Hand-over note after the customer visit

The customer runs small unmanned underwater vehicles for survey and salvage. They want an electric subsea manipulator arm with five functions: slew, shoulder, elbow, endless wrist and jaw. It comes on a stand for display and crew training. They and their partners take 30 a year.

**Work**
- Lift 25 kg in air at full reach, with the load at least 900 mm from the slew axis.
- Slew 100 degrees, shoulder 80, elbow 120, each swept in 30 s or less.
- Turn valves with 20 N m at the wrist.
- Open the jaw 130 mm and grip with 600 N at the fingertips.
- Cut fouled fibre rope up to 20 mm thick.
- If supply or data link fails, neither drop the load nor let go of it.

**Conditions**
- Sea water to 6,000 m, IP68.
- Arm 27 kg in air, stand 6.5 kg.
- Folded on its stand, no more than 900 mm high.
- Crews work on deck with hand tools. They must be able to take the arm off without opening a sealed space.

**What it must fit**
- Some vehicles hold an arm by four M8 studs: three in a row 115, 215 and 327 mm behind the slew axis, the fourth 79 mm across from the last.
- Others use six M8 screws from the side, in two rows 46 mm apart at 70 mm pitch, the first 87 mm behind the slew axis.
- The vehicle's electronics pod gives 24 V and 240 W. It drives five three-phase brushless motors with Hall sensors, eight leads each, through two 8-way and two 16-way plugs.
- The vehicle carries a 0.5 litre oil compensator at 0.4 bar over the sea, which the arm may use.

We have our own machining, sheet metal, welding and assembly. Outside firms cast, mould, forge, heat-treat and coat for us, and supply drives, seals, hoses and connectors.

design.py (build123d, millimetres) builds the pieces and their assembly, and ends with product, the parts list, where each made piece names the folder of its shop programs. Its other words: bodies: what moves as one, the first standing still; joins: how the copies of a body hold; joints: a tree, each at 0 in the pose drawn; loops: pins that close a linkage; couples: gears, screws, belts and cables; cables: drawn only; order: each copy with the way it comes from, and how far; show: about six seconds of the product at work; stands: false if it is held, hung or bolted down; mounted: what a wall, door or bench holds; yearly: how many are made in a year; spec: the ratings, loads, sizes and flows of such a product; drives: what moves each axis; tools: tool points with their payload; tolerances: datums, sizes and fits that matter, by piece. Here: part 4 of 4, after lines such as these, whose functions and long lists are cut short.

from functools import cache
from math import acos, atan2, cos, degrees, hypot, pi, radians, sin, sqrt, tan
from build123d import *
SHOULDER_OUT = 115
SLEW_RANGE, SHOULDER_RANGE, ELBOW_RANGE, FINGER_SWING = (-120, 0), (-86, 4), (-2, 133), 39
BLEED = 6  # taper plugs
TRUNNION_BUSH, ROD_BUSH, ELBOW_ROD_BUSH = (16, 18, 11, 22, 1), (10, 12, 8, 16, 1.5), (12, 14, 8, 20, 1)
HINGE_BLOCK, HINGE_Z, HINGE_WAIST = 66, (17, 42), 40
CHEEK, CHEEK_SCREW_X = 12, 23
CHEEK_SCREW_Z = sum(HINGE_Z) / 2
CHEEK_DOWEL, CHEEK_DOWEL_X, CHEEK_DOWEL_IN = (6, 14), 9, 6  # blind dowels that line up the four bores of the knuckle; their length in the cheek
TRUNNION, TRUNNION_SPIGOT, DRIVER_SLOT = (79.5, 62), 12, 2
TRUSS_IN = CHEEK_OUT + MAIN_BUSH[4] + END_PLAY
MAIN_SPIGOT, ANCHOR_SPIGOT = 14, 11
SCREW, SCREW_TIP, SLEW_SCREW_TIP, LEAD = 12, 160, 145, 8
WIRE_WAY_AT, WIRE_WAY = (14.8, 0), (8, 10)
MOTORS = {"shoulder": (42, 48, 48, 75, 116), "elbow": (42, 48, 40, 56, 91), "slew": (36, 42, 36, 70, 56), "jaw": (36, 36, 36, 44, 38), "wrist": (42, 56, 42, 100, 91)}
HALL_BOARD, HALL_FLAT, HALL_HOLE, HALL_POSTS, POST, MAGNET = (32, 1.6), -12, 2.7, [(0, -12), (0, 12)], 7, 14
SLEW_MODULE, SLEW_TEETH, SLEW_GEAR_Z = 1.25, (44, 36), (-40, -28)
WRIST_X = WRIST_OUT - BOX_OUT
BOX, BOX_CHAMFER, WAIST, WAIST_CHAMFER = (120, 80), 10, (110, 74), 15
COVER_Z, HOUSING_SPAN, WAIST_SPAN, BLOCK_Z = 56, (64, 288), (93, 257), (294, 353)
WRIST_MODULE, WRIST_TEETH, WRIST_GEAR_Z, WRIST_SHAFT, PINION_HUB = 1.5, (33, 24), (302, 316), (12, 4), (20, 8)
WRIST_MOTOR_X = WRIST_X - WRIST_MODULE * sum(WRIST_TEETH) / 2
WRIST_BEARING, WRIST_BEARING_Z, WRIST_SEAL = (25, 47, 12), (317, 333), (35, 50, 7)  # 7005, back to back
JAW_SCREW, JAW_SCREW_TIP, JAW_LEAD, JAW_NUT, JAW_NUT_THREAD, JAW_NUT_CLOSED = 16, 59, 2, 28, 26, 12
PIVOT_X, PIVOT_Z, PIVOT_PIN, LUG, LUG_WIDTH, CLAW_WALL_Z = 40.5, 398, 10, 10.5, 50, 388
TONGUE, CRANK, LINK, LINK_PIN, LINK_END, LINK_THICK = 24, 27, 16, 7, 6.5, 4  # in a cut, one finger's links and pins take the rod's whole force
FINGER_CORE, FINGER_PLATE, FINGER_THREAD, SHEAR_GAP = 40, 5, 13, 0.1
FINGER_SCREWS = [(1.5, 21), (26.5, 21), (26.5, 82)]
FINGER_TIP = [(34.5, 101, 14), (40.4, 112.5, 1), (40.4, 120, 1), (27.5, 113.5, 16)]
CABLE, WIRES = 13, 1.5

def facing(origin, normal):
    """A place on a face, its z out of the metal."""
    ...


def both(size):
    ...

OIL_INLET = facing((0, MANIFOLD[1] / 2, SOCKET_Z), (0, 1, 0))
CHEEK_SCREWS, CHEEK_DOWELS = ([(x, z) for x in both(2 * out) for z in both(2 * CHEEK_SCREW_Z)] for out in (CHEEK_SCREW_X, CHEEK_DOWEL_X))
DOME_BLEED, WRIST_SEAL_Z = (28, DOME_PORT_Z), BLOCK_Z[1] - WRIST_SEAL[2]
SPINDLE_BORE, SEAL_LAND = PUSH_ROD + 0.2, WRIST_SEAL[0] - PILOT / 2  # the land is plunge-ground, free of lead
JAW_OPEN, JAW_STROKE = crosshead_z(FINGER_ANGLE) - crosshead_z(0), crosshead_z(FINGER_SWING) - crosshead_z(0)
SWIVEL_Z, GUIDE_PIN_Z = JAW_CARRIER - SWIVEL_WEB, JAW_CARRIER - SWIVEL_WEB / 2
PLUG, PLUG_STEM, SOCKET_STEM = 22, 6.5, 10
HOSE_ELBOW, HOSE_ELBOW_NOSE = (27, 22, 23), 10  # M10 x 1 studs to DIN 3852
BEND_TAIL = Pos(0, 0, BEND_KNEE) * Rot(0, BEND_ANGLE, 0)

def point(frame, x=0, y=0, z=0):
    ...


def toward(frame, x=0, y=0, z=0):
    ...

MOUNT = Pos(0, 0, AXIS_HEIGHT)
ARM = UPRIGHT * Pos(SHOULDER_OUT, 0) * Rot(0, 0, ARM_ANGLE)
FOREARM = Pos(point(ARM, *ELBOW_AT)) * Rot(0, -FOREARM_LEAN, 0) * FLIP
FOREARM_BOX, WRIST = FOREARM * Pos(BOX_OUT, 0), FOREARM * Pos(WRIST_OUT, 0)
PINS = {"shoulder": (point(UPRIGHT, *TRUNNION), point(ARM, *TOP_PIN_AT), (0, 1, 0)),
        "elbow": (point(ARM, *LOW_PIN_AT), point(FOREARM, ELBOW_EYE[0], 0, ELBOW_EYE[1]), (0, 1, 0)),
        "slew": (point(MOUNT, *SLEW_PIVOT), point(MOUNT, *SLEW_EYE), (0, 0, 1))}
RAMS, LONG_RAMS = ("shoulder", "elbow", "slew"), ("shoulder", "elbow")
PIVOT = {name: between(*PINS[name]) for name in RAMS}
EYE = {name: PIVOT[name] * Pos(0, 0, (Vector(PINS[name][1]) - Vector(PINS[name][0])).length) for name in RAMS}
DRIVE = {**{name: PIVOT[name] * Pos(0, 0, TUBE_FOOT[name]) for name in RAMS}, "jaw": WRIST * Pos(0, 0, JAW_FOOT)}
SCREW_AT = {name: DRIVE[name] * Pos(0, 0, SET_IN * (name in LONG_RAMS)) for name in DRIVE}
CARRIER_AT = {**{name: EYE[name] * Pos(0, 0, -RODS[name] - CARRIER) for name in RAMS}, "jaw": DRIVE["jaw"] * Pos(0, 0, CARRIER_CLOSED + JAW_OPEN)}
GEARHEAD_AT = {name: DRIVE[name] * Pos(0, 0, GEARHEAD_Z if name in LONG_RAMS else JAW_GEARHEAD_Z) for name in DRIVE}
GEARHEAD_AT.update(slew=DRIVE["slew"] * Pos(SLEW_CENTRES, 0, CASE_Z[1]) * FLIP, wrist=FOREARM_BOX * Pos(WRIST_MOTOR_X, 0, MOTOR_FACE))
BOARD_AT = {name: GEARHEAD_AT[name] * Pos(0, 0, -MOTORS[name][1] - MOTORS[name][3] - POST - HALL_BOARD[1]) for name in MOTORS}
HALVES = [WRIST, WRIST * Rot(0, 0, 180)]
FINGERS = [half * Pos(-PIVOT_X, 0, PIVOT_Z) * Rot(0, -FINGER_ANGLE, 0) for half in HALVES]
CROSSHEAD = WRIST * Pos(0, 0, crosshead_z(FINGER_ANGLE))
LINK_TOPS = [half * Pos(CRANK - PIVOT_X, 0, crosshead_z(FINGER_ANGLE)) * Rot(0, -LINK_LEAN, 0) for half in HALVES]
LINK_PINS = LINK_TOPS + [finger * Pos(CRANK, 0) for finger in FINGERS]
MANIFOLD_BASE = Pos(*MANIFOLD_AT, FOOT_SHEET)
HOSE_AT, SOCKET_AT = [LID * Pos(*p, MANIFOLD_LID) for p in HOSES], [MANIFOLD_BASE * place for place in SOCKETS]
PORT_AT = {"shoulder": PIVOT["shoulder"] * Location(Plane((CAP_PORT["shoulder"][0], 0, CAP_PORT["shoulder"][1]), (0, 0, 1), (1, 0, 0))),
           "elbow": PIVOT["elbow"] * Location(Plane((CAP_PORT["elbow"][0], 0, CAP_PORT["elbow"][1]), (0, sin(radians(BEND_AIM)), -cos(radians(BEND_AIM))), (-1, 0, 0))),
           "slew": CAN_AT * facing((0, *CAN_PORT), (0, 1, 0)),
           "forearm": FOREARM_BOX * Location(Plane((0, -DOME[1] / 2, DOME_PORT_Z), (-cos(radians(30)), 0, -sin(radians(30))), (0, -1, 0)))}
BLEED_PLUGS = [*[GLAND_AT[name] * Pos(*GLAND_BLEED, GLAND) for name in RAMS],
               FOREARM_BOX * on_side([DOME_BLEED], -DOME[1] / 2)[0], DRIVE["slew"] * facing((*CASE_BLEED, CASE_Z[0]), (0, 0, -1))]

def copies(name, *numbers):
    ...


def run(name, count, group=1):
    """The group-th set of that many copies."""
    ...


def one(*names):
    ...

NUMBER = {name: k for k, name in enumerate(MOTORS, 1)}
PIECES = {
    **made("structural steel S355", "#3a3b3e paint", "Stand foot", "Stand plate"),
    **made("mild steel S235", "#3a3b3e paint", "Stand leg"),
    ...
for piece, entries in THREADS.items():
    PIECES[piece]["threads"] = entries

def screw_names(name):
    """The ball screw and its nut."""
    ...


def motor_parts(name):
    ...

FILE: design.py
BRAKE_PARTS = {name: [f"{kind} brake {part}-{k}" for part in ("drum", "hubs")] for name, kind, k in (("shoulder", "Ram", 1), ("elbow", "Ram", 2), ("jaw", "Jaw", 1))}
GEARHEAD_FIXINGS = {"shoulder": run("Ram gearhead screw", 4), "elbow": run("Ram gearhead screw", 4, 2), "slew": run("Gearhead screw", 4), "jaw": run("Gearhead screw", 4, 2),
                    "wrist": run("Wrist gearhead screw", 4)}


def fixed_drive(name):
    """What stands still of a gearmotor, of its brake and of the screw's bearings."""
    k = NUMBER[name]
    held = [*run("Screw bearing outer ring", 2, k), f"Bearing retainer-{k}"] if name in DRIVE else []
    return [*motor_parts(name)[:2], f"Hall board-{k}", *run("Hall board screw", 2, k), *GEARHEAD_FIXINGS[name], *held, *BRAKE_PARTS.get(name, [])[:1]]


def housing_seals(name):
    """Rear and front."""
    return [f"Barrel seal-{NUMBER[name]}" if name in LONG_RAMS else "Housing seal-4", f"Housing seal-{NUMBER[name]}"]


def gland_parts(k):
    return [f"{piece}-{k}" for piece in ("Gland", "Gland seal", "Rod seal", "Rod wiper", "Bleed plug")]


SCREW_KEYS = {"slew": "Screw key-1", "jaw": "Screw key-2"}
TUBES = {"shoulder": "Screw tube-1", "elbow": "Screw tube-2", "slew": "Slew tube-1"}
RAM_EXTRAS = {
    "shoulder": [*one("Shoulder barrel", "Shoulder cap", "Shoulder cap seal", "Hose elbow", "Bearing housing"), *run("Trunnion bush", 2), *run("Flange screw", 6), *run("Ram brake screw", 6)],
    "elbow": [*one("Elbow barrel", "Elbow cap", "Elbow cap seal", "Hose bend"), "Bearing housing-2", *run("Main bush", 2, 4), *run("Flange screw", 6, 2), *run("Ram brake screw", 6, 2)],
    "slew": [*one("Gear case", "Bearing plate", "Front plate", "Gear case seal", "Motor can", "Motor can seal", "Bearing sleeve"), "Hose fitting-5", "Bleed plug-5", *run("Pivot bush", 2),
             *run("Gear case bolt", 4), *run("Screw seal", 6), *run("Slew tube screw", 6)]}
ROD_ENDS = {"shoulder": one("Rod eye", "Eye bush"), "elbow": [*one("Elbow eye", "Elbow rod pin"), "Rod pin nut-2"], "slew": one("Rod pin", "Rod pin nut")}
FINGER_PARTS = [one("Finger plate", "Far finger plate", "Finger spacer"), [*one("Far blade plate", "Blade plate", "Finger tip"), "Finger screw-13"]]
BODIES = {
    "base": one("Stand foot"),
    "knuckle": [*run("Hinge block", 2), *one("Near cheek", "Far cheek", "Clevis", "Clevis dowel", "Trunnion pin", "Trunnion screw"), *run("Cap screw M8", 2), *run("Cheek screw", 6), *run("Main bush", 4),
                *run("Cheek button screw", 2), *run("Cheek dowel", 8), *run("Trunnion spacer", 2), *run("Rod bush", 2)],
    "upper arm": [*one("Near truss plate", "Far truss plate", "Anchor pin", "Top pin"), *copies("Washer M8", 11, 12, 13, 14), *[c for name in ("Washer M10", "Main pin nut", "Anchor pin nut", "Brace screw") for c in run(name, 4)],
                  *[c for name in ("Main pin", "Brace", "Elbow spacer", "Top spacer", "Low spacer") for c in run(name, 2)]],
    "forearm": [*one("Elbow bracket", "Forearm housing", "Motor plate", "Wrist block", "Wrist block seal", "Wrist seal", "Seal ring", "Jaw tube", "Jaw motor mount", "Pinion bush"),
                "Hose elbow-2", "Bleed plug-4", *run("Elbow rod bush", 2), *run("Main bush", 2, 3), *run("Cover screw", 8), *run("Wrist block screw", 4), *run("Seal ring screw", 6), *run("Jaw tube screw", 6),
                *[c for name in ("Forearm seal", "Wrist block dowel", "Wrist bearing outer ring", "Motor mount screw") for c in run(name, 2)], *fixed_drive("jaw"), *fixed_drive("wrist")],
    "claw": [*one("Spindle", "Spindle key", "Wrist wheel", "Spindle lock nut", "Bearing spacer", "Push rod seal", "Claw flange", "Claw body", "Near cutter plate", "Far cutter plate", "Cutter bar"),
             *run("Wrist bearing inner ring", 2), *run("Spindle bush", 2), *run("Claw screw", 10), *run("Finger pin", 2), *run("Finger pin clip", 4), *run("Cutter screw", 7)],
    "wrist pinion": one("Wrist pinion", "Wrist gearhead shaft"),
    "slew pinion": [*one("Slew pinion", "Slew gearhead shaft"), "Gear clip-2"],
    "push rod": [*one("Push rod", "Swivel washer", "Swivel screw", "Crosshead", "Crosshead screw"), *run("Link pin", 2), *run("Link pin clip", 4)],
    "jaw nut": [*one("Jaw ball nut", "Jaw carrier", "Guide pin"), *run("Swivel thrust bearing", 2)],
    **{f"{hand} finger": [f"Finger carrier-{k}", f"Link pin-{k + 2}", *FINGER_PARTS[k - 1], *run("Finger screw", 6, k), *run("Claw bush", 2, k), *run("Link pin clip", 2, k + 2)]
       for k, hand in enumerate(("left", "right"), 1)},
    **{f"jaw link {k}": [f"Jaw link-{k}"] for k in range(1, 5)},
    **{f"{name} actuator": [*RAM_EXTRAS[name], TUBES[name], *fixed_drive(name), *gland_parts(k), *housing_seals(name)] for k, name in enumerate(RAMS, 1)},
    **{f"{name} rod": [screw_names(name)[1], f"Nut carrier-{k}", f"Carrier key-{k}", f"{name.title()} rod-1", f"Rod lock nut-{k}", *ROD_ENDS[name]] for k, name in enumerate(RAMS, 1)},
    **{f"{name} screw": [screw_names(name)[0], *run("Screw bearing inner ring", 2, k), f"Screw lock nut-{k}", *([SCREW_KEYS[name]] if name in SCREW_KEYS else []),
                         *([BRAKE_PARTS[name][1], motor_parts(name)[2]] if name in BRAKE_PARTS else one("Slew wheel", "Gear clip"))] for k, name in enumerate(DRIVE, 1)},
    **{f"{name} rotor": motor_parts(name)[3:] for name in MOTORS},
}

# ---------------------------------------------------------------- joins
BEARING_SEATS = {"shoulder": "Bearing housing-1", "elbow": "Bearing housing-2", "slew": "Bearing sleeve-1", "jaw": "Jaw tube-1"}
# The locating dowels (m6) are tapped into reamed holes, and are drawn without their hundredth of grip
PRESSED = [
    *zip(run("Main bush", 8), [*run("Hinge block", 2), *one("Near cheek", "Far cheek", "Elbow bracket", "Elbow bracket", "Elbow cap", "Elbow cap")]),
    *zip(run("Trunnion bush", 2), one("Shoulder cap") * 2), *zip(run("Pivot bush", 2), one("Gear case") * 2), one("Rod pin", "Slew rod"), one("Elbow rod pin", "Elbow eye"),
    *zip(run("Rod bush", 2), one("Clevis") * 2), *zip(run("Elbow rod bush", 2), one("Elbow bracket") * 2), *zip(run("Spindle bush", 2), one("Spindle") * 2), *zip(run("Claw bush", 4), copies("Finger carrier", 1, 1, 2, 2)),
    *zip(run("Cheek dowel", 8), copies("Hinge block", 2, 1) * 4), *zip(run("Mount dowel", 4), one("Side block") * 4), one("Pinion bush", "Wrist block"),
    *zip(run("Carrier key", 3), run("Nut carrier", 3)), *zip(run("Wrist block dowel", 2), one("Wrist block") * 2),
    one("Eye bush", "Rod eye"), one("Spindle key", "Spindle"), one("Guide pin", "Jaw carrier"), one("Clevis dowel", "Far cheek"), one("Wrist seal", "Wrist block"),
    *[(key, screw_names(name)[0]) for name, key in SCREW_KEYS.items()],
    *[(c, "Wrist block-1") for c in run("Wrist bearing outer ring", 2)],
]
THREAD_LOCKED = list(zip(run("Bearing retainer", 4), BEARING_SEATS.values()))
WELDED = [one("Stand leg", "Stand foot"), one("Stand plate", "Stand leg")]  # fillet welds, MIG

# Held close: the wrist gears' centres, the wrist seal's land, the knuckle's bores and width, and the cutter's gap. Dowel holes that go through are reamed together.
TOLERANCES = {
    "Hinge block": {"general": "ISO 2768-mK", "features": [*[{"at": [0, y, HINGE_Z[0] + 3], "place": 0.03} for y in both(HINGE_BLOCK)], {"at": [0, 0, CHEEK_SCREW_Z], "size": "H7", "position": 0.02},
                                                           *[{"at": [x, y, CHEEK_SCREW_Z], "size": "H7", "position": 0.02} for x in both(2 * CHEEK_DOWEL_X) for y in both(HINGE_BLOCK - 6)]]},
    **{piece: {"general": "ISO 2768-mK", "features": [{"at": [SHOULDER_OUT / 2, CHEEK_SCREW_Z, way * CHEEK], "place": 0.03},
                                                      *[{"at": [*p, way * 3], "size": "H7", "position": 0.02} for p in (*CHEEK_DOWELS, TRUNNION, (SHOULDER_OUT, 0))]]}
       for piece, way in (("Near cheek", 1), ("Far cheek", -1))},
    "Main pin": {"general": "ISO 2768-mK", "features": [{"at": [MAIN_SPIGOT / 2 + 1, 0, z], "place": 0.03} for z in both(2 * TRUSS_IN)]},
    "Claw body": {"general": "ISO 2768-mK", "features": [{"at": [PIVOT_X, y, CLAW_WALL_Z - 5], "place": 0.02} for y in both(LUG_WIDTH)]},
    "Finger carrier": {"general": "ISO 2768-mK", "features": [{"at": [CRANK / 2, y, FINGER_SCREWS[0][1]], "place": 0.02} for y in both(FINGER_CORE)]},
    "Wrist block": {"general": "ISO 2768-mK", "datums": [[0, BOX[1] / 2 - 2, BLOCK_Z[0]], [WRIST_X, 0, WRIST_BEARING_Z[0] + 5]],
                    "features": [*[{"at": [WRIST_X, 0, z + 5], "size": "JS7", "position": 0.02, "ra": 0.8} for z in WRIST_BEARING_Z],
                                 {"at": [WRIST_MOTOR_X, 0, WRIST_BEARING_Z[0] + 5], "size": "H7", "position": 0.03}]},
    "Spindle": {"general": "ISO 2768-mK", "features": [{"at": [SEAL_LAND / 2, 0, WRIST_SEAL_Z + WRIST_SEAL[2] / 2], "size": "h7", "ra": 0.4}]},
    "Motor plate": {"general": "ISO 2768-mK", "features": [{"at": [WRIST_MOTOR_X, 0, HOUSING_SPAN[1]], "size": "H7", "position": 0.03}]},
    "together": [["Motor plate", "Wrist block"], ["Upper mount plate", "Side block"], ["Lower mount plate", "Side block"]],
}


# ---------------------------------------------------------------- joints
def joint(name, kind, on, moves, frame, axis, span=None):
    return {"name": name, "type": kind, "on": on, "moves": moves, "at": point(frame), "axis": toward(frame, *axis), **({"range": [round(v, 2) for v in span]} if span else {})}


def ram_travel(name):
    """What the rod travels, from where it stands, over the range of its axis."""
    start, end = (Vector(p) for p in PINS[name][:2])
    axis, span = {"shoulder": (Axis(point(ARM), (0, -1, 0)), SHOULDER_RANGE), "elbow": (Axis(point(FOREARM), (0, -1, 0)), ELBOW_RANGE), "slew": (Axis.Z, SLEW_RANGE)}[name]
    return sorted((axis.position + (end - axis.position).rotate(axis, angle) - start).length - (end - start).length for angle in span)


X, Y, Z = (1, 0, 0), (0, 1, 0), (0, 0, 1)
RAM_LINKS = {"shoulder": ("knuckle", "upper arm"), "elbow": ("upper arm", "forearm"), "slew": ("base", "knuckle")}
MOTOR_HOSTS = {**{name: f"{name} actuator" for name in RAMS}, "jaw": "forearm", "wrist": "forearm"}
JAW_RANGE = (-JAW_OPEN, JAW_STROKE - JAW_OPEN)
JOINTS = [
    joint("slew", "hinge", "base", "knuckle", MOUNT, Z, SLEW_RANGE),
    joint("shoulder", "hinge", "knuckle", "upper arm", ARM, Z, SHOULDER_RANGE),
    joint("elbow", "hinge", "upper arm", "forearm", FOREARM, Y, ELBOW_RANGE),
    joint("wrist", "hinge", "forearm", "claw", WRIST * Pos(0, 0, WRIST_BEARING_Z[1]), Z),
    joint("jaw", "slide", "claw", "push rod", CROSSHEAD, Z, JAW_RANGE),
    *[joint(f"{hand} finger", "hinge", "claw", f"{hand} finger", finger, (0, -1, 0)) for hand, finger in zip(("left", "right"), FINGERS)],
    *[joint(f"jaw link {k + 1}", "hinge", "push rod", f"jaw link {k + 1}", LINK_TOPS[k // 2], Y) for k in range(4)],
    joint("jaw nut", "slide", "forearm", "jaw nut", CARRIER_AT["jaw"], Z, JAW_RANGE),
    *[joint(f"{name} actuator", "hinge", RAM_LINKS[name][0], f"{name} actuator", PIVOT[name], Y) for name in RAMS],
    *[joint(f"{name} rod", "slide", f"{name} actuator", f"{name} rod", CARRIER_AT[name], Z, ram_travel(name)) for name in RAMS],
    *[joint(f"{name} screw", "hinge", MOTOR_HOSTS[name], f"{name} screw", SCREW_AT[name], Z) | ({"holds_by": BRAKE_PARTS[name]} if name in BRAKE_PARTS else {}) for name in DRIVE],
    *[joint(f"{name} pinion", "hinge", MOTOR_HOSTS[name], f"{name} pinion", GEARHEAD_AT[name], Z) for name in ("slew", "wrist")],
    *[joint(f"{name} rotor", "hinge", MOTOR_HOSTS[name], f"{name} rotor", GEARHEAD_AT[name] * Pos(0, 0, -MOTORS[name][1] - MOTORS[name][3] / 2), Z) for name in MOTORS],
]
LOOPS = [
    *[{"between": [f"{name} rod", RAM_LINKS[name][1]], "at": point(EYE[name]), "axis": toward(EYE[name], *Y)} for name in RAMS],
    *[{"between": [f"jaw link {k + 1}", ("left finger", "right finger")[k // 2]], "at": point(LINK_PINS[2 + k // 2]), "axis": toward(WRIST, *Y)} for k in range(4)],
    {"between": ["jaw nut", "push rod"], "at": point(CARRIER_AT["jaw"], z=GUIDE_PIN_Z), "axis": toward(WRIST, *Z)},
]
COUPLES = [
    *[{"follows": f"{name} screw", "drive": f"{name} rod", "ratio": -360 / LEAD, "between": screw_names(name), "unit": True} for name in RAMS],
    {"follows": "jaw screw", "drive": "jaw nut", "ratio": -360 / JAW_LEAD, "between": screw_names("jaw"), "unit": True},
    {"follows": "slew pinion", "drive": "slew screw", "ratio": SLEW_TEETH[0] / SLEW_TEETH[1], "between": one("Slew pinion", "Slew wheel")},
    {"follows": "wrist pinion", "drive": "wrist", "ratio": -WRIST_TEETH[0] / WRIST_TEETH[1], "between": one("Wrist pinion", "Wrist wheel")},
    *[{"follows": f"{name} rotor", "drive": f"{name} screw" if name in BRAKE_PARTS else f"{name} pinion", "ratio": MOTORS[name][4], "between": motor_parts(name)[:1:-1], "unit": True} for name in MOTORS],
]
# Rated, peak and mean speed at the joint. Motor x gearhead (72%), less the brake's drag, x ball screw (90%) give the rods 3.1 kN (slew), 7.2 (shoulder) and 7.3 (elbow); 25 kg ask 5.1 of the shoulder and 5.8 of the elbow.
# The torques hold at full reach straight ahead, on levers of 51, 69 and 24.5 mm; over their ranges the levers vary (23 to 59, 30 to 71, 16 to 54)
# Within about 4 degrees of fully folded, with the upper arm low, 25 kg ask more of the elbow than its rated force, and less than its peak.
# The jaw's driver is set to stop at 6.3 kN when closing and at 5.6 kN when cutting.
# The ball nuts' static ratings are at least 1.7 times the peak forces (slew 4.3 kN, shoulder 8.1, elbow 8.8, jaw 6.3). The wrist's motor gives 0.32 N m: through 91:1 and 24:33, less the seal, 26 N m.
RATINGS = {"slew": (155, 220, 9), "shoulder": (485, 560, 4), "elbow": (175, 215, 8), "wrist": (26, 34, 200), "jaw": (6300, 6300, 3.7)}


# ---------------------------------------------------------------- order of assembly
def put(what, frame=MOUNT, way=Z, travel=40):
    return {"put": [what] if isinstance(what, str) else list(what), "from": toward(frame, *way), "travel": travel}


def first(*what):
    return {"put": list(what)}

def group(name, steps, frame=MOUNT, way=Z, travel=40):
    """Builds a sub-assembly aside, then fits it."""
    return [{"group": name, "steps": steps}, put(f"@{name}", frame, way, travel)]


BACK, FAR = (0, 0, -1), (0, -1, 0)


def pair(names, frame, way, travel=30):
    """One copy from that way, and the next from the opposite."""
    return [put(names[0], frame, way, travel), put(names[1], frame, [-v for v in way], travel)]


def fit_key(name, frame, lift):
    """Along the shaft, then down into its seat."""
    return {"put": [name], "path": [[v * lift for v in toward(frame, *X)], [v * 40 for v in toward(frame, *BACK)]]}


def fit_fork_bushes(bush, frame, way):
    """Into the slot, then outward into each ear."""
    return [{"put": [name], "path": [[v * sense * (ROD_BUSH[2] + 0.5) for v in toward(frame, *way)], [v * -30 for v in toward(frame, *X)]]} for name, sense in zip(run(bush, 2), (-1, 1))]


def place_gearmotor(name, travel):
    k, frame = NUMBER[name], GEARHEAD_AT[name]
    board = [first(*motor_parts(name)), put(f"Hall board-{k}", frame, BACK), put(run("Hall board screw", 2, k), frame, BACK)]
    return group(f"{name} gearmotor", board, frame, BACK, travel)


def screw_gearmotor(name):
    return put(GEARHEAD_FIXINGS[name], GEARHEAD_AT[name], Z, 70)


def fit_gearmotor(name, travel):
    return [*place_gearmotor(name, travel), screw_gearmotor(name)]


def fit_screw_bearings(name):
    k, frame = NUMBER[name], DRIVE[name]
    return [*[put([f"Screw bearing {part} ring-{n}" for part in ("inner", "outer")], frame, BACK, 70) for n in (2 * k - 1, 2 * k)],
            put(f"Screw lock nut-{k}", frame, BACK, 60), put(f"Bearing retainer-{k}", frame, BACK, 60), *([fit_key(SCREW_KEYS[name], frame, 2.5)] if name in SCREW_KEYS else [])]


def fit_screw(name):
    """The tube's screws bring the rod's eye within 30 degrees of the rear pivot. The rod is turned by what is left, 0.08 of its length at most, and locked; then the tube goes over it."""
    k, frame = NUMBER[name], DRIVE[name]
    housing = [first(BEARING_SEATS[name]), *pair(housing_seals(name), frame, BACK)]
    carrier = [first(f"Nut carrier-{k}"), put(f"Carrier key-{k}", frame, X)]
    eye = group("rod eye", [first("Rod eye-1"), put("Eye bush-1", frame, Y)], frame) if name == "shoulder" else [put("Elbow eye-1", frame)] * (name == "elbow")
    rod_steps = [first(f"{name.title()} rod-1"), put(f"Rod lock nut-{k}", frame, BACK), *fit_gland(name), *eye]
    steps = [first(*screw_names(name)), *group(f"{name} carrier", carrier, frame, Z, 130), *group(f"{name} rod", rod_steps, frame, Z, 130), put(TUBES[name], frame, BACK, 300),
             *group(f"{name} bearing housing", housing, frame, BACK, 70), *fit_screw_bearings(name)]
    return group(f"{name} screw", steps, frame, Z, 70)


def fit_gland(name):
    k, frame = NUMBER[name], DRIVE[name]
    gland, *seals = gland_parts(k)
    return group(f"{name} gland", [first(gland), put(seals[0], frame, BACK), put(seals[1], frame, BACK), put(seals[2:], frame)], frame, Z, 90)


def long_ram(name):
    """The leads are drawn out through the cap's port, and its fitting is slid over them. Cap and gearmotor stand still while the barrel is screwed on, so that the leads are not wound up; the gearhead's screws and the brake follow."""
    k, frame, title = NUMBER[name], DRIVE[name], name.title()
    pivot_bushes, port = (run("Trunnion bush", 2), "Hose elbow-1") if name == "shoulder" else (run("Main bush", 2, 4), "Hose bend-1")
    cap = [first(f"{title} cap-1"), *pair(pivot_bushes, frame, Y), put(f"{title} cap seal-1", frame), put(port, PORT_AT[name])]
    return [first(f"{title} barrel-1"), *place_gearmotor(name, 190), *group(f"{name} cap", cap, frame, BACK), screw_gearmotor(name), put(BRAKE_PARTS[name], frame, Z, 60),
            put(run("Ram brake screw", 6, k), frame, Z, 60), *fit_screw(name), put(run("Flange screw", 6, k), frame)]


def slew_ram():
    """The leads are drawn out through the can's port as the can slides on."""
    frame = DRIVE["slew"]
    can = [first("Motor can-1"), put("Motor can seal-1", frame, BACK)]
    case = [first("Gear case-1"), *pair(run("Pivot bush", 2), frame, Y), put("Gear case seal-1", frame), put("Bleed plug-5", frame, BACK)]
    return [first("Bearing plate-1"), *fit_gearmotor("slew", 60), *fit_screw("slew"), put(run("Screw seal", 6), frame, BACK), put(run("Slew tube screw", 6), frame, BACK),
            *group("motor can", can, frame, Z, 140), put("Front plate-1", frame, Z, 230), put("Hose fitting-5", PORT_AT["slew"]), put("Slew wheel-1", frame, BACK),
            put("Slew pinion-1", frame, BACK), put(run("Gear clip", 2), frame, FAR), *group("gear case", case, frame, BACK), put(run("Gear case bolt", 4), frame, BACK, 80)]


def jaw_drive():
    frame = DRIVE["jaw"]
    carrier = [first("Push rod-1"), put("Swivel thrust bearing-2", frame, BACK), put("Jaw carrier-1", frame, BACK), put("Swivel thrust bearing-1", frame, BACK, 50),
               put("Swivel washer-1", frame, BACK, 50), put("Swivel screw-1", frame, BACK, 60)]
    screw_steps = [first(*screw_names("jaw")), *group("jaw carrier", carrier, frame)]
    motor = [first("Jaw motor mount-1"), *place_gearmotor("jaw", 30), put(BRAKE_PARTS["jaw"], frame), screw_gearmotor("jaw")]
    return [first("Jaw tube-1"), *group("jaw screw", screw_steps, frame, Z, 150), put("Guide pin-1", frame, X), *fit_screw_bearings("jaw"),
            *group("jaw motor", motor, frame, BACK), *pair(run("Motor mount screw", 2), frame, Y)]


def claw():
    def finger(k):
        frame, (first_plate, plate, filler, *tip_screw) = FINGERS[k - 1], FINGER_PARTS[k - 1]
        return [first(f"Finger carrier-{k}"), *pair(run("Claw bush", 2, k), frame, Y), put(first_plate, frame, Y), put(filler, frame, FAR), put(run("Finger screw", 3, 2 * k - 1) + tip_screw, frame, Y),
                put(plate, frame, FAR), put(run("Finger screw", 3, 2 * k), frame, FAR), put(f"Link pin-{k + 2}", frame, Y, 50)]

    clips = lambda name, k, frame: put(run(name, 2, k), frame, (-1, 0, 0), 10)
    linkage = [first("Crosshead-1"), put(run("Link pin", 2), WRIST, Y, 50)]
    for k in (1, 2):
        linkage += [*group(f"finger {k}", finger(k), WRIST), *pair(run("Jaw link", 2, k), HALVES[k - 1], Y), clips("Link pin clip", k, LINK_PINS[k - 1]), clips("Link pin clip", k + 2, LINK_PINS[k + 1])]
    return [first("Claw body-1"), *group("fingers", linkage, WRIST), put(run("Finger pin", 2), WRIST, Y, 70), *[clips("Finger pin clip", k, FINGERS[k - 1]) for k in (1, 2)],
            put("Near cutter plate-1", WRIST, Y), put("Cutter bar-1", WRIST, FAR, 70), put(run("Cutter screw", 3), WRIST, Y), put("Far cutter plate-1", WRIST, FAR), put(copies("Cutter screw", 4, 5, 6, 7), WRIST, FAR)]


def forearm():
    bearing = lambda k: [f"Wrist bearing {part} ring-{k}" for part in ("inner", "outer")]
    spindle = [first("Spindle-1"), put("Push rod seal-1", WRIST), *pair(run("Spindle bush", 2), WRIST, BACK)]
    drives = [first("Motor plate-1"), *group("jaw drive", jaw_drive(), WRIST, BACK, 130), put(run("Jaw tube screw", 6), WRIST), *fit_gearmotor("wrist", 60), put("Wrist pinion-1", WRIST)]
    housing = [first("Forearm housing-1"), *pair(run("Forearm seal", 2), WRIST, BACK)]
    bracket = [first("Elbow bracket-1"), *pair(run("Main bush", 2, 3), WRIST, Y), *fit_fork_bushes("Elbow rod bush", FOREARM, Y), put(["Hose elbow-2", "Bleed plug-4"], WRIST, FAR)]
    return [first("Wrist block-1"), put(bearing(2), WRIST), put("Wrist seal-1", WRIST), *group("spindle", spindle, WRIST, Z, 80), put("Bearing spacer-1", WRIST, BACK, 50), put(bearing(1), WRIST, BACK, 50),
            fit_key("Spindle key-1", WRIST, 4.5), put("Wrist wheel-1", WRIST, BACK), put("Spindle lock nut-1", WRIST, BACK), put("Seal ring-1", WRIST), put(run("Seal ring screw", 6), WRIST),
            put(["Pinion bush-1", "Wrist block seal-1", *run("Wrist block dowel", 2)], WRIST, BACK, 50), *group("forearm drives", drives, WRIST, BACK, 110),
            *group("forearm housing", housing, WRIST, BACK, 260), put(run("Wrist block screw", 4), WRIST, Z, 60), *group("elbow bracket", bracket, WRIST, BACK), put(run("Cover screw", 8), WRIST, BACK),
            put("Claw flange-1", WRIST), put(run("Claw screw", 6), WRIST), *group("claw", claw(), WRIST), put(copies("Claw screw", 7, 8, 9, 10), WRIST), put("Crosshead screw-1", WRIST, Z, 160),
            *group("elbow actuator", long_ram("elbow"), PIVOT["elbow"], BACK), put("Elbow rod pin-1", WRIST, Y, 60), put("Rod pin nut-2", WRIST, FAR)]


def knuckle():
    def block(k, way):
        steps = [first(f"Hinge block-{k}"), put(f"Main bush-{k}", MOUNT, way), put(copies("Cheek dowel", 3 - k, 5 - k), ARM), put(copies("Cheek dowel", 7 - k, 9 - k), ARM, BACK)]
        return group(f"hinge block {k}", steps, ARM)

    near, clevis = [first("Near cheek-1"), put("Main bush-3", ARM)], [first("Clevis-1"), *fit_fork_bushes("Rod bush", MOUNT, Z)]
    return [first("Far cheek-1"), put(["Main bush-4", "Clevis dowel-1"], ARM, BACK), *block(1, Z), *block(2, BACK), put(copies("Cheek screw", 3, 4, 5, 6), ARM, BACK), *group("clevis", clevis, ARM, BACK),
            put(run("Cap screw M8", 2), ARM, BACK), put("Trunnion pin-1", ARM), put("Trunnion screw-1", ARM, BACK), put("Trunnion spacer-2", ARM, Z, 100),
            *group("shoulder actuator", long_ram("shoulder"), ARM, Z, 100), put("Trunnion spacer-1", ARM), *group("near cheek", near, ARM), put(run("Cheek screw", 2) + run("Cheek button screw", 2), ARM)]


def arm():
    def fasten(side, way):
        return [put([*run("Washer M10", 2, side), *run("Washer M8", 2, 5 + side), *run("Brace screw", 2, side)], ARM, way), put([*run("Main pin nut", 2, side), *run("Anchor pin nut", 2, side)], ARM, way)]

    spacers = lambda side: put([f"{name} spacer-{side}" for name in ("Elbow", "Top", "Low")], ARM, Z, 130)
    return [first("Far truss plate-1"), put([*run("Main pin", 2), *one("Anchor pin", "Top pin"), *run("Brace", 2)], ARM), *fasten(2, BACK), spacers(2), *group("knuckle", knuckle(), ARM, Z, 160),
            *group("forearm", forearm(), ARM, Z, 160), spacers(1), put("Near truss plate-1", ARM), *fasten(1, Z)]


FRAME = [first("Lower mount plate-1"), put("Side block-1"), put(run("Side block screw", 4, 2) + run("Mount dowel", 2, 2), MOUNT, BACK), put("Pivot stud-1"), put("Washer M8-10", MOUNT, BACK),
         put("Mount nut-6", MOUNT, BACK)]
JUNCTION = [first("Manifold-1"), *pair(run("Connector 8 way", 2)[::-1], MOUNT, X), *pair(run("Connector 16 way", 2)[::-1], MOUNT, X), put("Oil coupling-1", MOUNT, Y), put("Manifold seal-1"),
            *group("manifold lid", [first("Manifold lid-1"), put(run("Hose fitting", 4))]), put(run("Manifold lid screw", 4))]
# The leads run uncut from each motor through its hose, and are plugged onto the sockets' tails before the manifold's lid is closed.
# Arm, hoses and manifold are then one sealed unit, which comes off the stand by the four studs and the four screws of the manifold's flange.
ORDER = [
    first("Stand foot-1"), put("Stand leg-1"), put("Stand plate-1"),
    *group("mount frame", FRAME), put([*run("Mount spacer", 2), "Pivot spacer-2"], travel=130), *group("slew actuator", slew_ram(), travel=130), put("Pivot spacer-1"),
    *group("arm", arm(), MOUNT, FAR, 130), put("Rod pin-1", travel=60), {"put": ["Rod pin nut-1"], "path": [[0, 0, -12], [0, 40, 0]]}, put("Upper mount plate-1"), put(run("Side block screw", 4) + run("Mount dowel", 2)),
    put("Slew pin-1", travel=120), put(run("Slew pin screw", 2)), put("Pin washer-1", MOUNT, BACK), put("Cap screw M8-3", MOUNT, BACK), put(run("Mount stud", 4), travel=150),
    put(run("Washer M8", 4, 2), MOUNT, BACK), put(run("Mount nut", 4), MOUNT, BACK), put(copies("Washer M8", 1, 2, 3, 4, 9)), put([*run("Stud nut", 4), "Mount nut-5"]),
    *group("manifold", JUNCTION), put(run("Manifold screw", 4), travel=60),
]


# ---------------------------------------------------------------- cables
def at(body, frame, x, y, z, way=None):
    return [body, point(frame, x, y, z), way and toward(frame, *way)]


def cable(diameter, finish, *stations):
    """Where a station names no direction, the cable runs on smoothly."""
    run_on = lambda a, b, c: [round(v, 4) for v in ((Vector(b) - Vector(a)).normalized() + (Vector(c) - Vector(b)).normalized()).normalized()]
    return {"d": diameter, "finish": finish, "through": [[body, p, way or run_on(stations[k - 1][1], p, stations[k + 1][1])] for k, (body, p, way) in enumerate(stations)]}


ELBOW_MOUTH = facing((HOSE_ELBOW_NOSE, 0, HOSE_ELBOW[2] / 2), X)
HOSE_MOUTHS = {port: PORT_AT[port] * mouth for port, mouth in (("shoulder", ELBOW_MOUTH), ("elbow", BEND_TAIL * Pos(0, 0, PLUG)), ("slew", Pos(0, 0, PLUG)), ("forearm", ELBOW_MOUTH))}


def hose(port):
    """Stations from the manifold's fitting to that port's."""
    return [at("base", HOSE_AT[list(HOSE_WAYS).index(port)], 0, 0, PLUG, Z), *HOSE_WAYS[port], at(MOTOR_HOSTS.get(port, port), HOSE_MOUTHS[port], 0, 0, 0, BACK)]


def on_arm(*points):
    return [at("upper arm", ARM, *p) for p in points]


def on_mount(body, *points):
    return [at(body, MOUNT, *p) for p in points]


def motor_leads(name, port, *way_there):
    """From the socket's tails through the hose: three phase wires to the winding and five to the Hall board's plug, each set drawn as one."""
    body, board, k = MOTOR_HOSTS[name], BOARD_AT[name], list(HOSE_WAYS).index(port)

    def lead(finish, y, *end):
        manifold = [at("base", SOCKET_AT[k], y, 0, -SOCKET_STEM, BACK), at("base", HOSE_AT[k], 0, y, -PLUG_STEM, Z)]
        inside = [*[at(body, PORT_AT[port], 0, y, z, BACK) for z in (0, -PLUG_STEM)], *[at(body, board, x, v - y, z) for x, v, z in way_there]]
        return cable(WIRES, finish, *manifold, *hose(port), *inside, at(body, board, *end))

    return [lead("red plastic", -1, HALL_FLAT - 3, 4, HALL_BOARD[1] + POST, Z), lead("white plastic", 1, HALL_FLAT, 0, HALL_BOARD[1] + 1.5, X)]


# Rails, all from the vehicle's electronics pod, which holds the five drivers and is left out: 24 V 10 A for the bridges (fused and switched), 5 V 0.1 A for the Hall boards.
# Slew motor and Hall board 3: driver 1, 3 A peak, socket 1 (8 way). Elbow motor and Hall board 2: driver 2, 4 A peak, socket 2 (8 way).
# Wrist motor with Hall board 5 and jaw motor with Hall board 4: drivers 3 and 4, 9 A and 2 A peak, socket 3 (16 way). Shoulder motor and Hall board 1: driver 5, 3 A peak, socket 4 (16 way).
# The motors do not all run at their peaks together. Contacts and the 0.75 mm2 phase wires bear 10 A; a hose's 16 leads fill 40% of a fitting's bore, and the oil has the rest.
# The Hall pulses are counted from a home that each ram finds slowly, at low current, on its own stop: the ball nut on the housing's lip, neither of which turns.
HOSE_WAYS = {
    # Up behind the leg, in a slack loop over the mount, and down through the knuckle; bends have a radius of three diameters, the shoulder's loop of two and a half.
    # Nothing clamps them in the knuckle: as the arm is lowered, up to 90 mm slide back into the loop. The elbow's hose keeps to the far side, and passes beside the shoulder's fitting.
    "slew": on_mount("base", (153, 243, -96), (145, 233, 17), (102, 152, 99)),
    "elbow": [*on_mount("base", (141, 264, -90), (129, 259, 24), (100, 215, 78), (58, 145, 75), (45, 87, 96)), *on_mount("knuckle", (43, 37, 72, (0, -6, -10))),
              at("elbow actuator", HOSE_MOUTHS["elbow"], -7, -2, 22, (7, 2, -10))],
    "forearm": [*on_mount("base", (140, 288, -90), (130, 283, 24), (96, 244, 77), (47, 157, 79), (30, 50, 87)), *on_mount("knuckle", (41, -1, 55), (57, -10, -21)),
                *on_arm((-40, 16, 12), (-16, -20, 15), (46, -22, 22), (100, -5, 19), (174, 5, 12), (210, -6, 5), (258, -17, -7), (311, 0, -18), (373, 18, -28), (431, 15, -32), (462, -28, -33))],
    "shoulder": [*on_mount("base", (140, 312, -90), (130, 306, 23), (95, 268, 79), (29, 162, 77), (9, 38, 87)), *on_mount("knuckle", (37, -16, 56), (59, -26, -25)),
                 *on_arm((-45, 9, 26), (-17, -31, 27), (38, -36, 34), (98, -17, 30), (156, -13, 40), (181, -14, 27), (192, -14, 2), (186, -11, -23), (166, -6, -38), (140, -1, -37), (99, 1, -4))],
}
CABLES = [
    *[cable(CABLE, "black fabric", *hose(port)) for port in HOSE_WAYS],
    *motor_leads("shoulder", "shoulder", (WIRE_WAY_AT[0] - 1, 0, -43), (6, 0, -28), (-18, 0, -6)),
    *motor_leads("elbow", "elbow"),
    *motor_leads("slew", "slew", (0, 0, -42), (-16.5, 0, -4)),
    *motor_leads("jaw", "forearm"),
    *motor_leads("wrist", "forearm", (12, -4, -60), (-18, 0, -6)),
]
# The vehicle's compensator, 0.5 l at 0.4 bar over the sea, is coupled to the manifold, and takes up the rods' 20 ml each through the hoses.
# Each housing is evacuated at its bleed plug, on the rams at the far end from the hose, and then filled from the manifold.
OIL = [*[{"of": "oil", "bar": 0.4, "in": point(MANIFOLD_BASE * OIL_INLET, z=PLUG - 1), "out": point(place, z=PLUG - 1)} for place in HOSE_AT],
       *[{"of": "oil", "bar": 0.4, "in": point(mouth, z=-1), "out": point(plug, z=-BLEED - 1)} for mouth, plug in zip(HOSE_MOUTHS.values(), BLEED_PLUGS)]]

product = {
    "name": "Electric subsea manipulator arm, five functions",
    "yearly": 30,
    "pieces": PIECES,
    "bodies": BODIES,
    "joins": [[*c, "press"] for c in PRESSED] + [[*c, "weld"] for c in WELDED] + [[*c, "glue"] for c in THREAD_LOCKED],
    "joints": JOINTS,
    "loops": LOOPS,
    "couples": COUPLES,
    "drives": [{"joint": name, "by": motor_parts(name)[1::2], "rated": rated, "peak": peak, "speed": speed, "brake": name in BRAKE_PARTS} for name, (rated, peak, speed) in RATINGS.items()],
    "tools": [{"on": "Finger tip-1", "at": point(FINGERS[1], FINGER_TIP[0][0], 0, FINGER_SCREWS[2][1]), "payload_kg": 25}],
    "tolerances": TOLERANCES,
    "cables": CABLES,
    "order": ORDER,
    "show": [{"move": {"elbow": 95, "shoulder": -35, "jaw": 10}, "seconds": 1.6}, {"move": {"slew": -70, "shoulder": -55, "wrist": 90}, "seconds": 1.5}, {"move": {"jaw": -3}, "seconds": 0.6},
             {"move": {"shoulder": -20, "wrist": 360}, "seconds": 1.3}, {"move": {"slew": 0, "shoulder": 0, "elbow": 0, "jaw": 0}, "seconds": 1.6}],
    "stands": False,
    "mounted": ["Stand foot-1"],
    "spec": {"grams": 33500, "volts": 24, "watts": 240, "ip": 68, "depth_m": 6000, "use": "wet, salt water, outdoor", "ambient": 30, "flows": OIL},
}
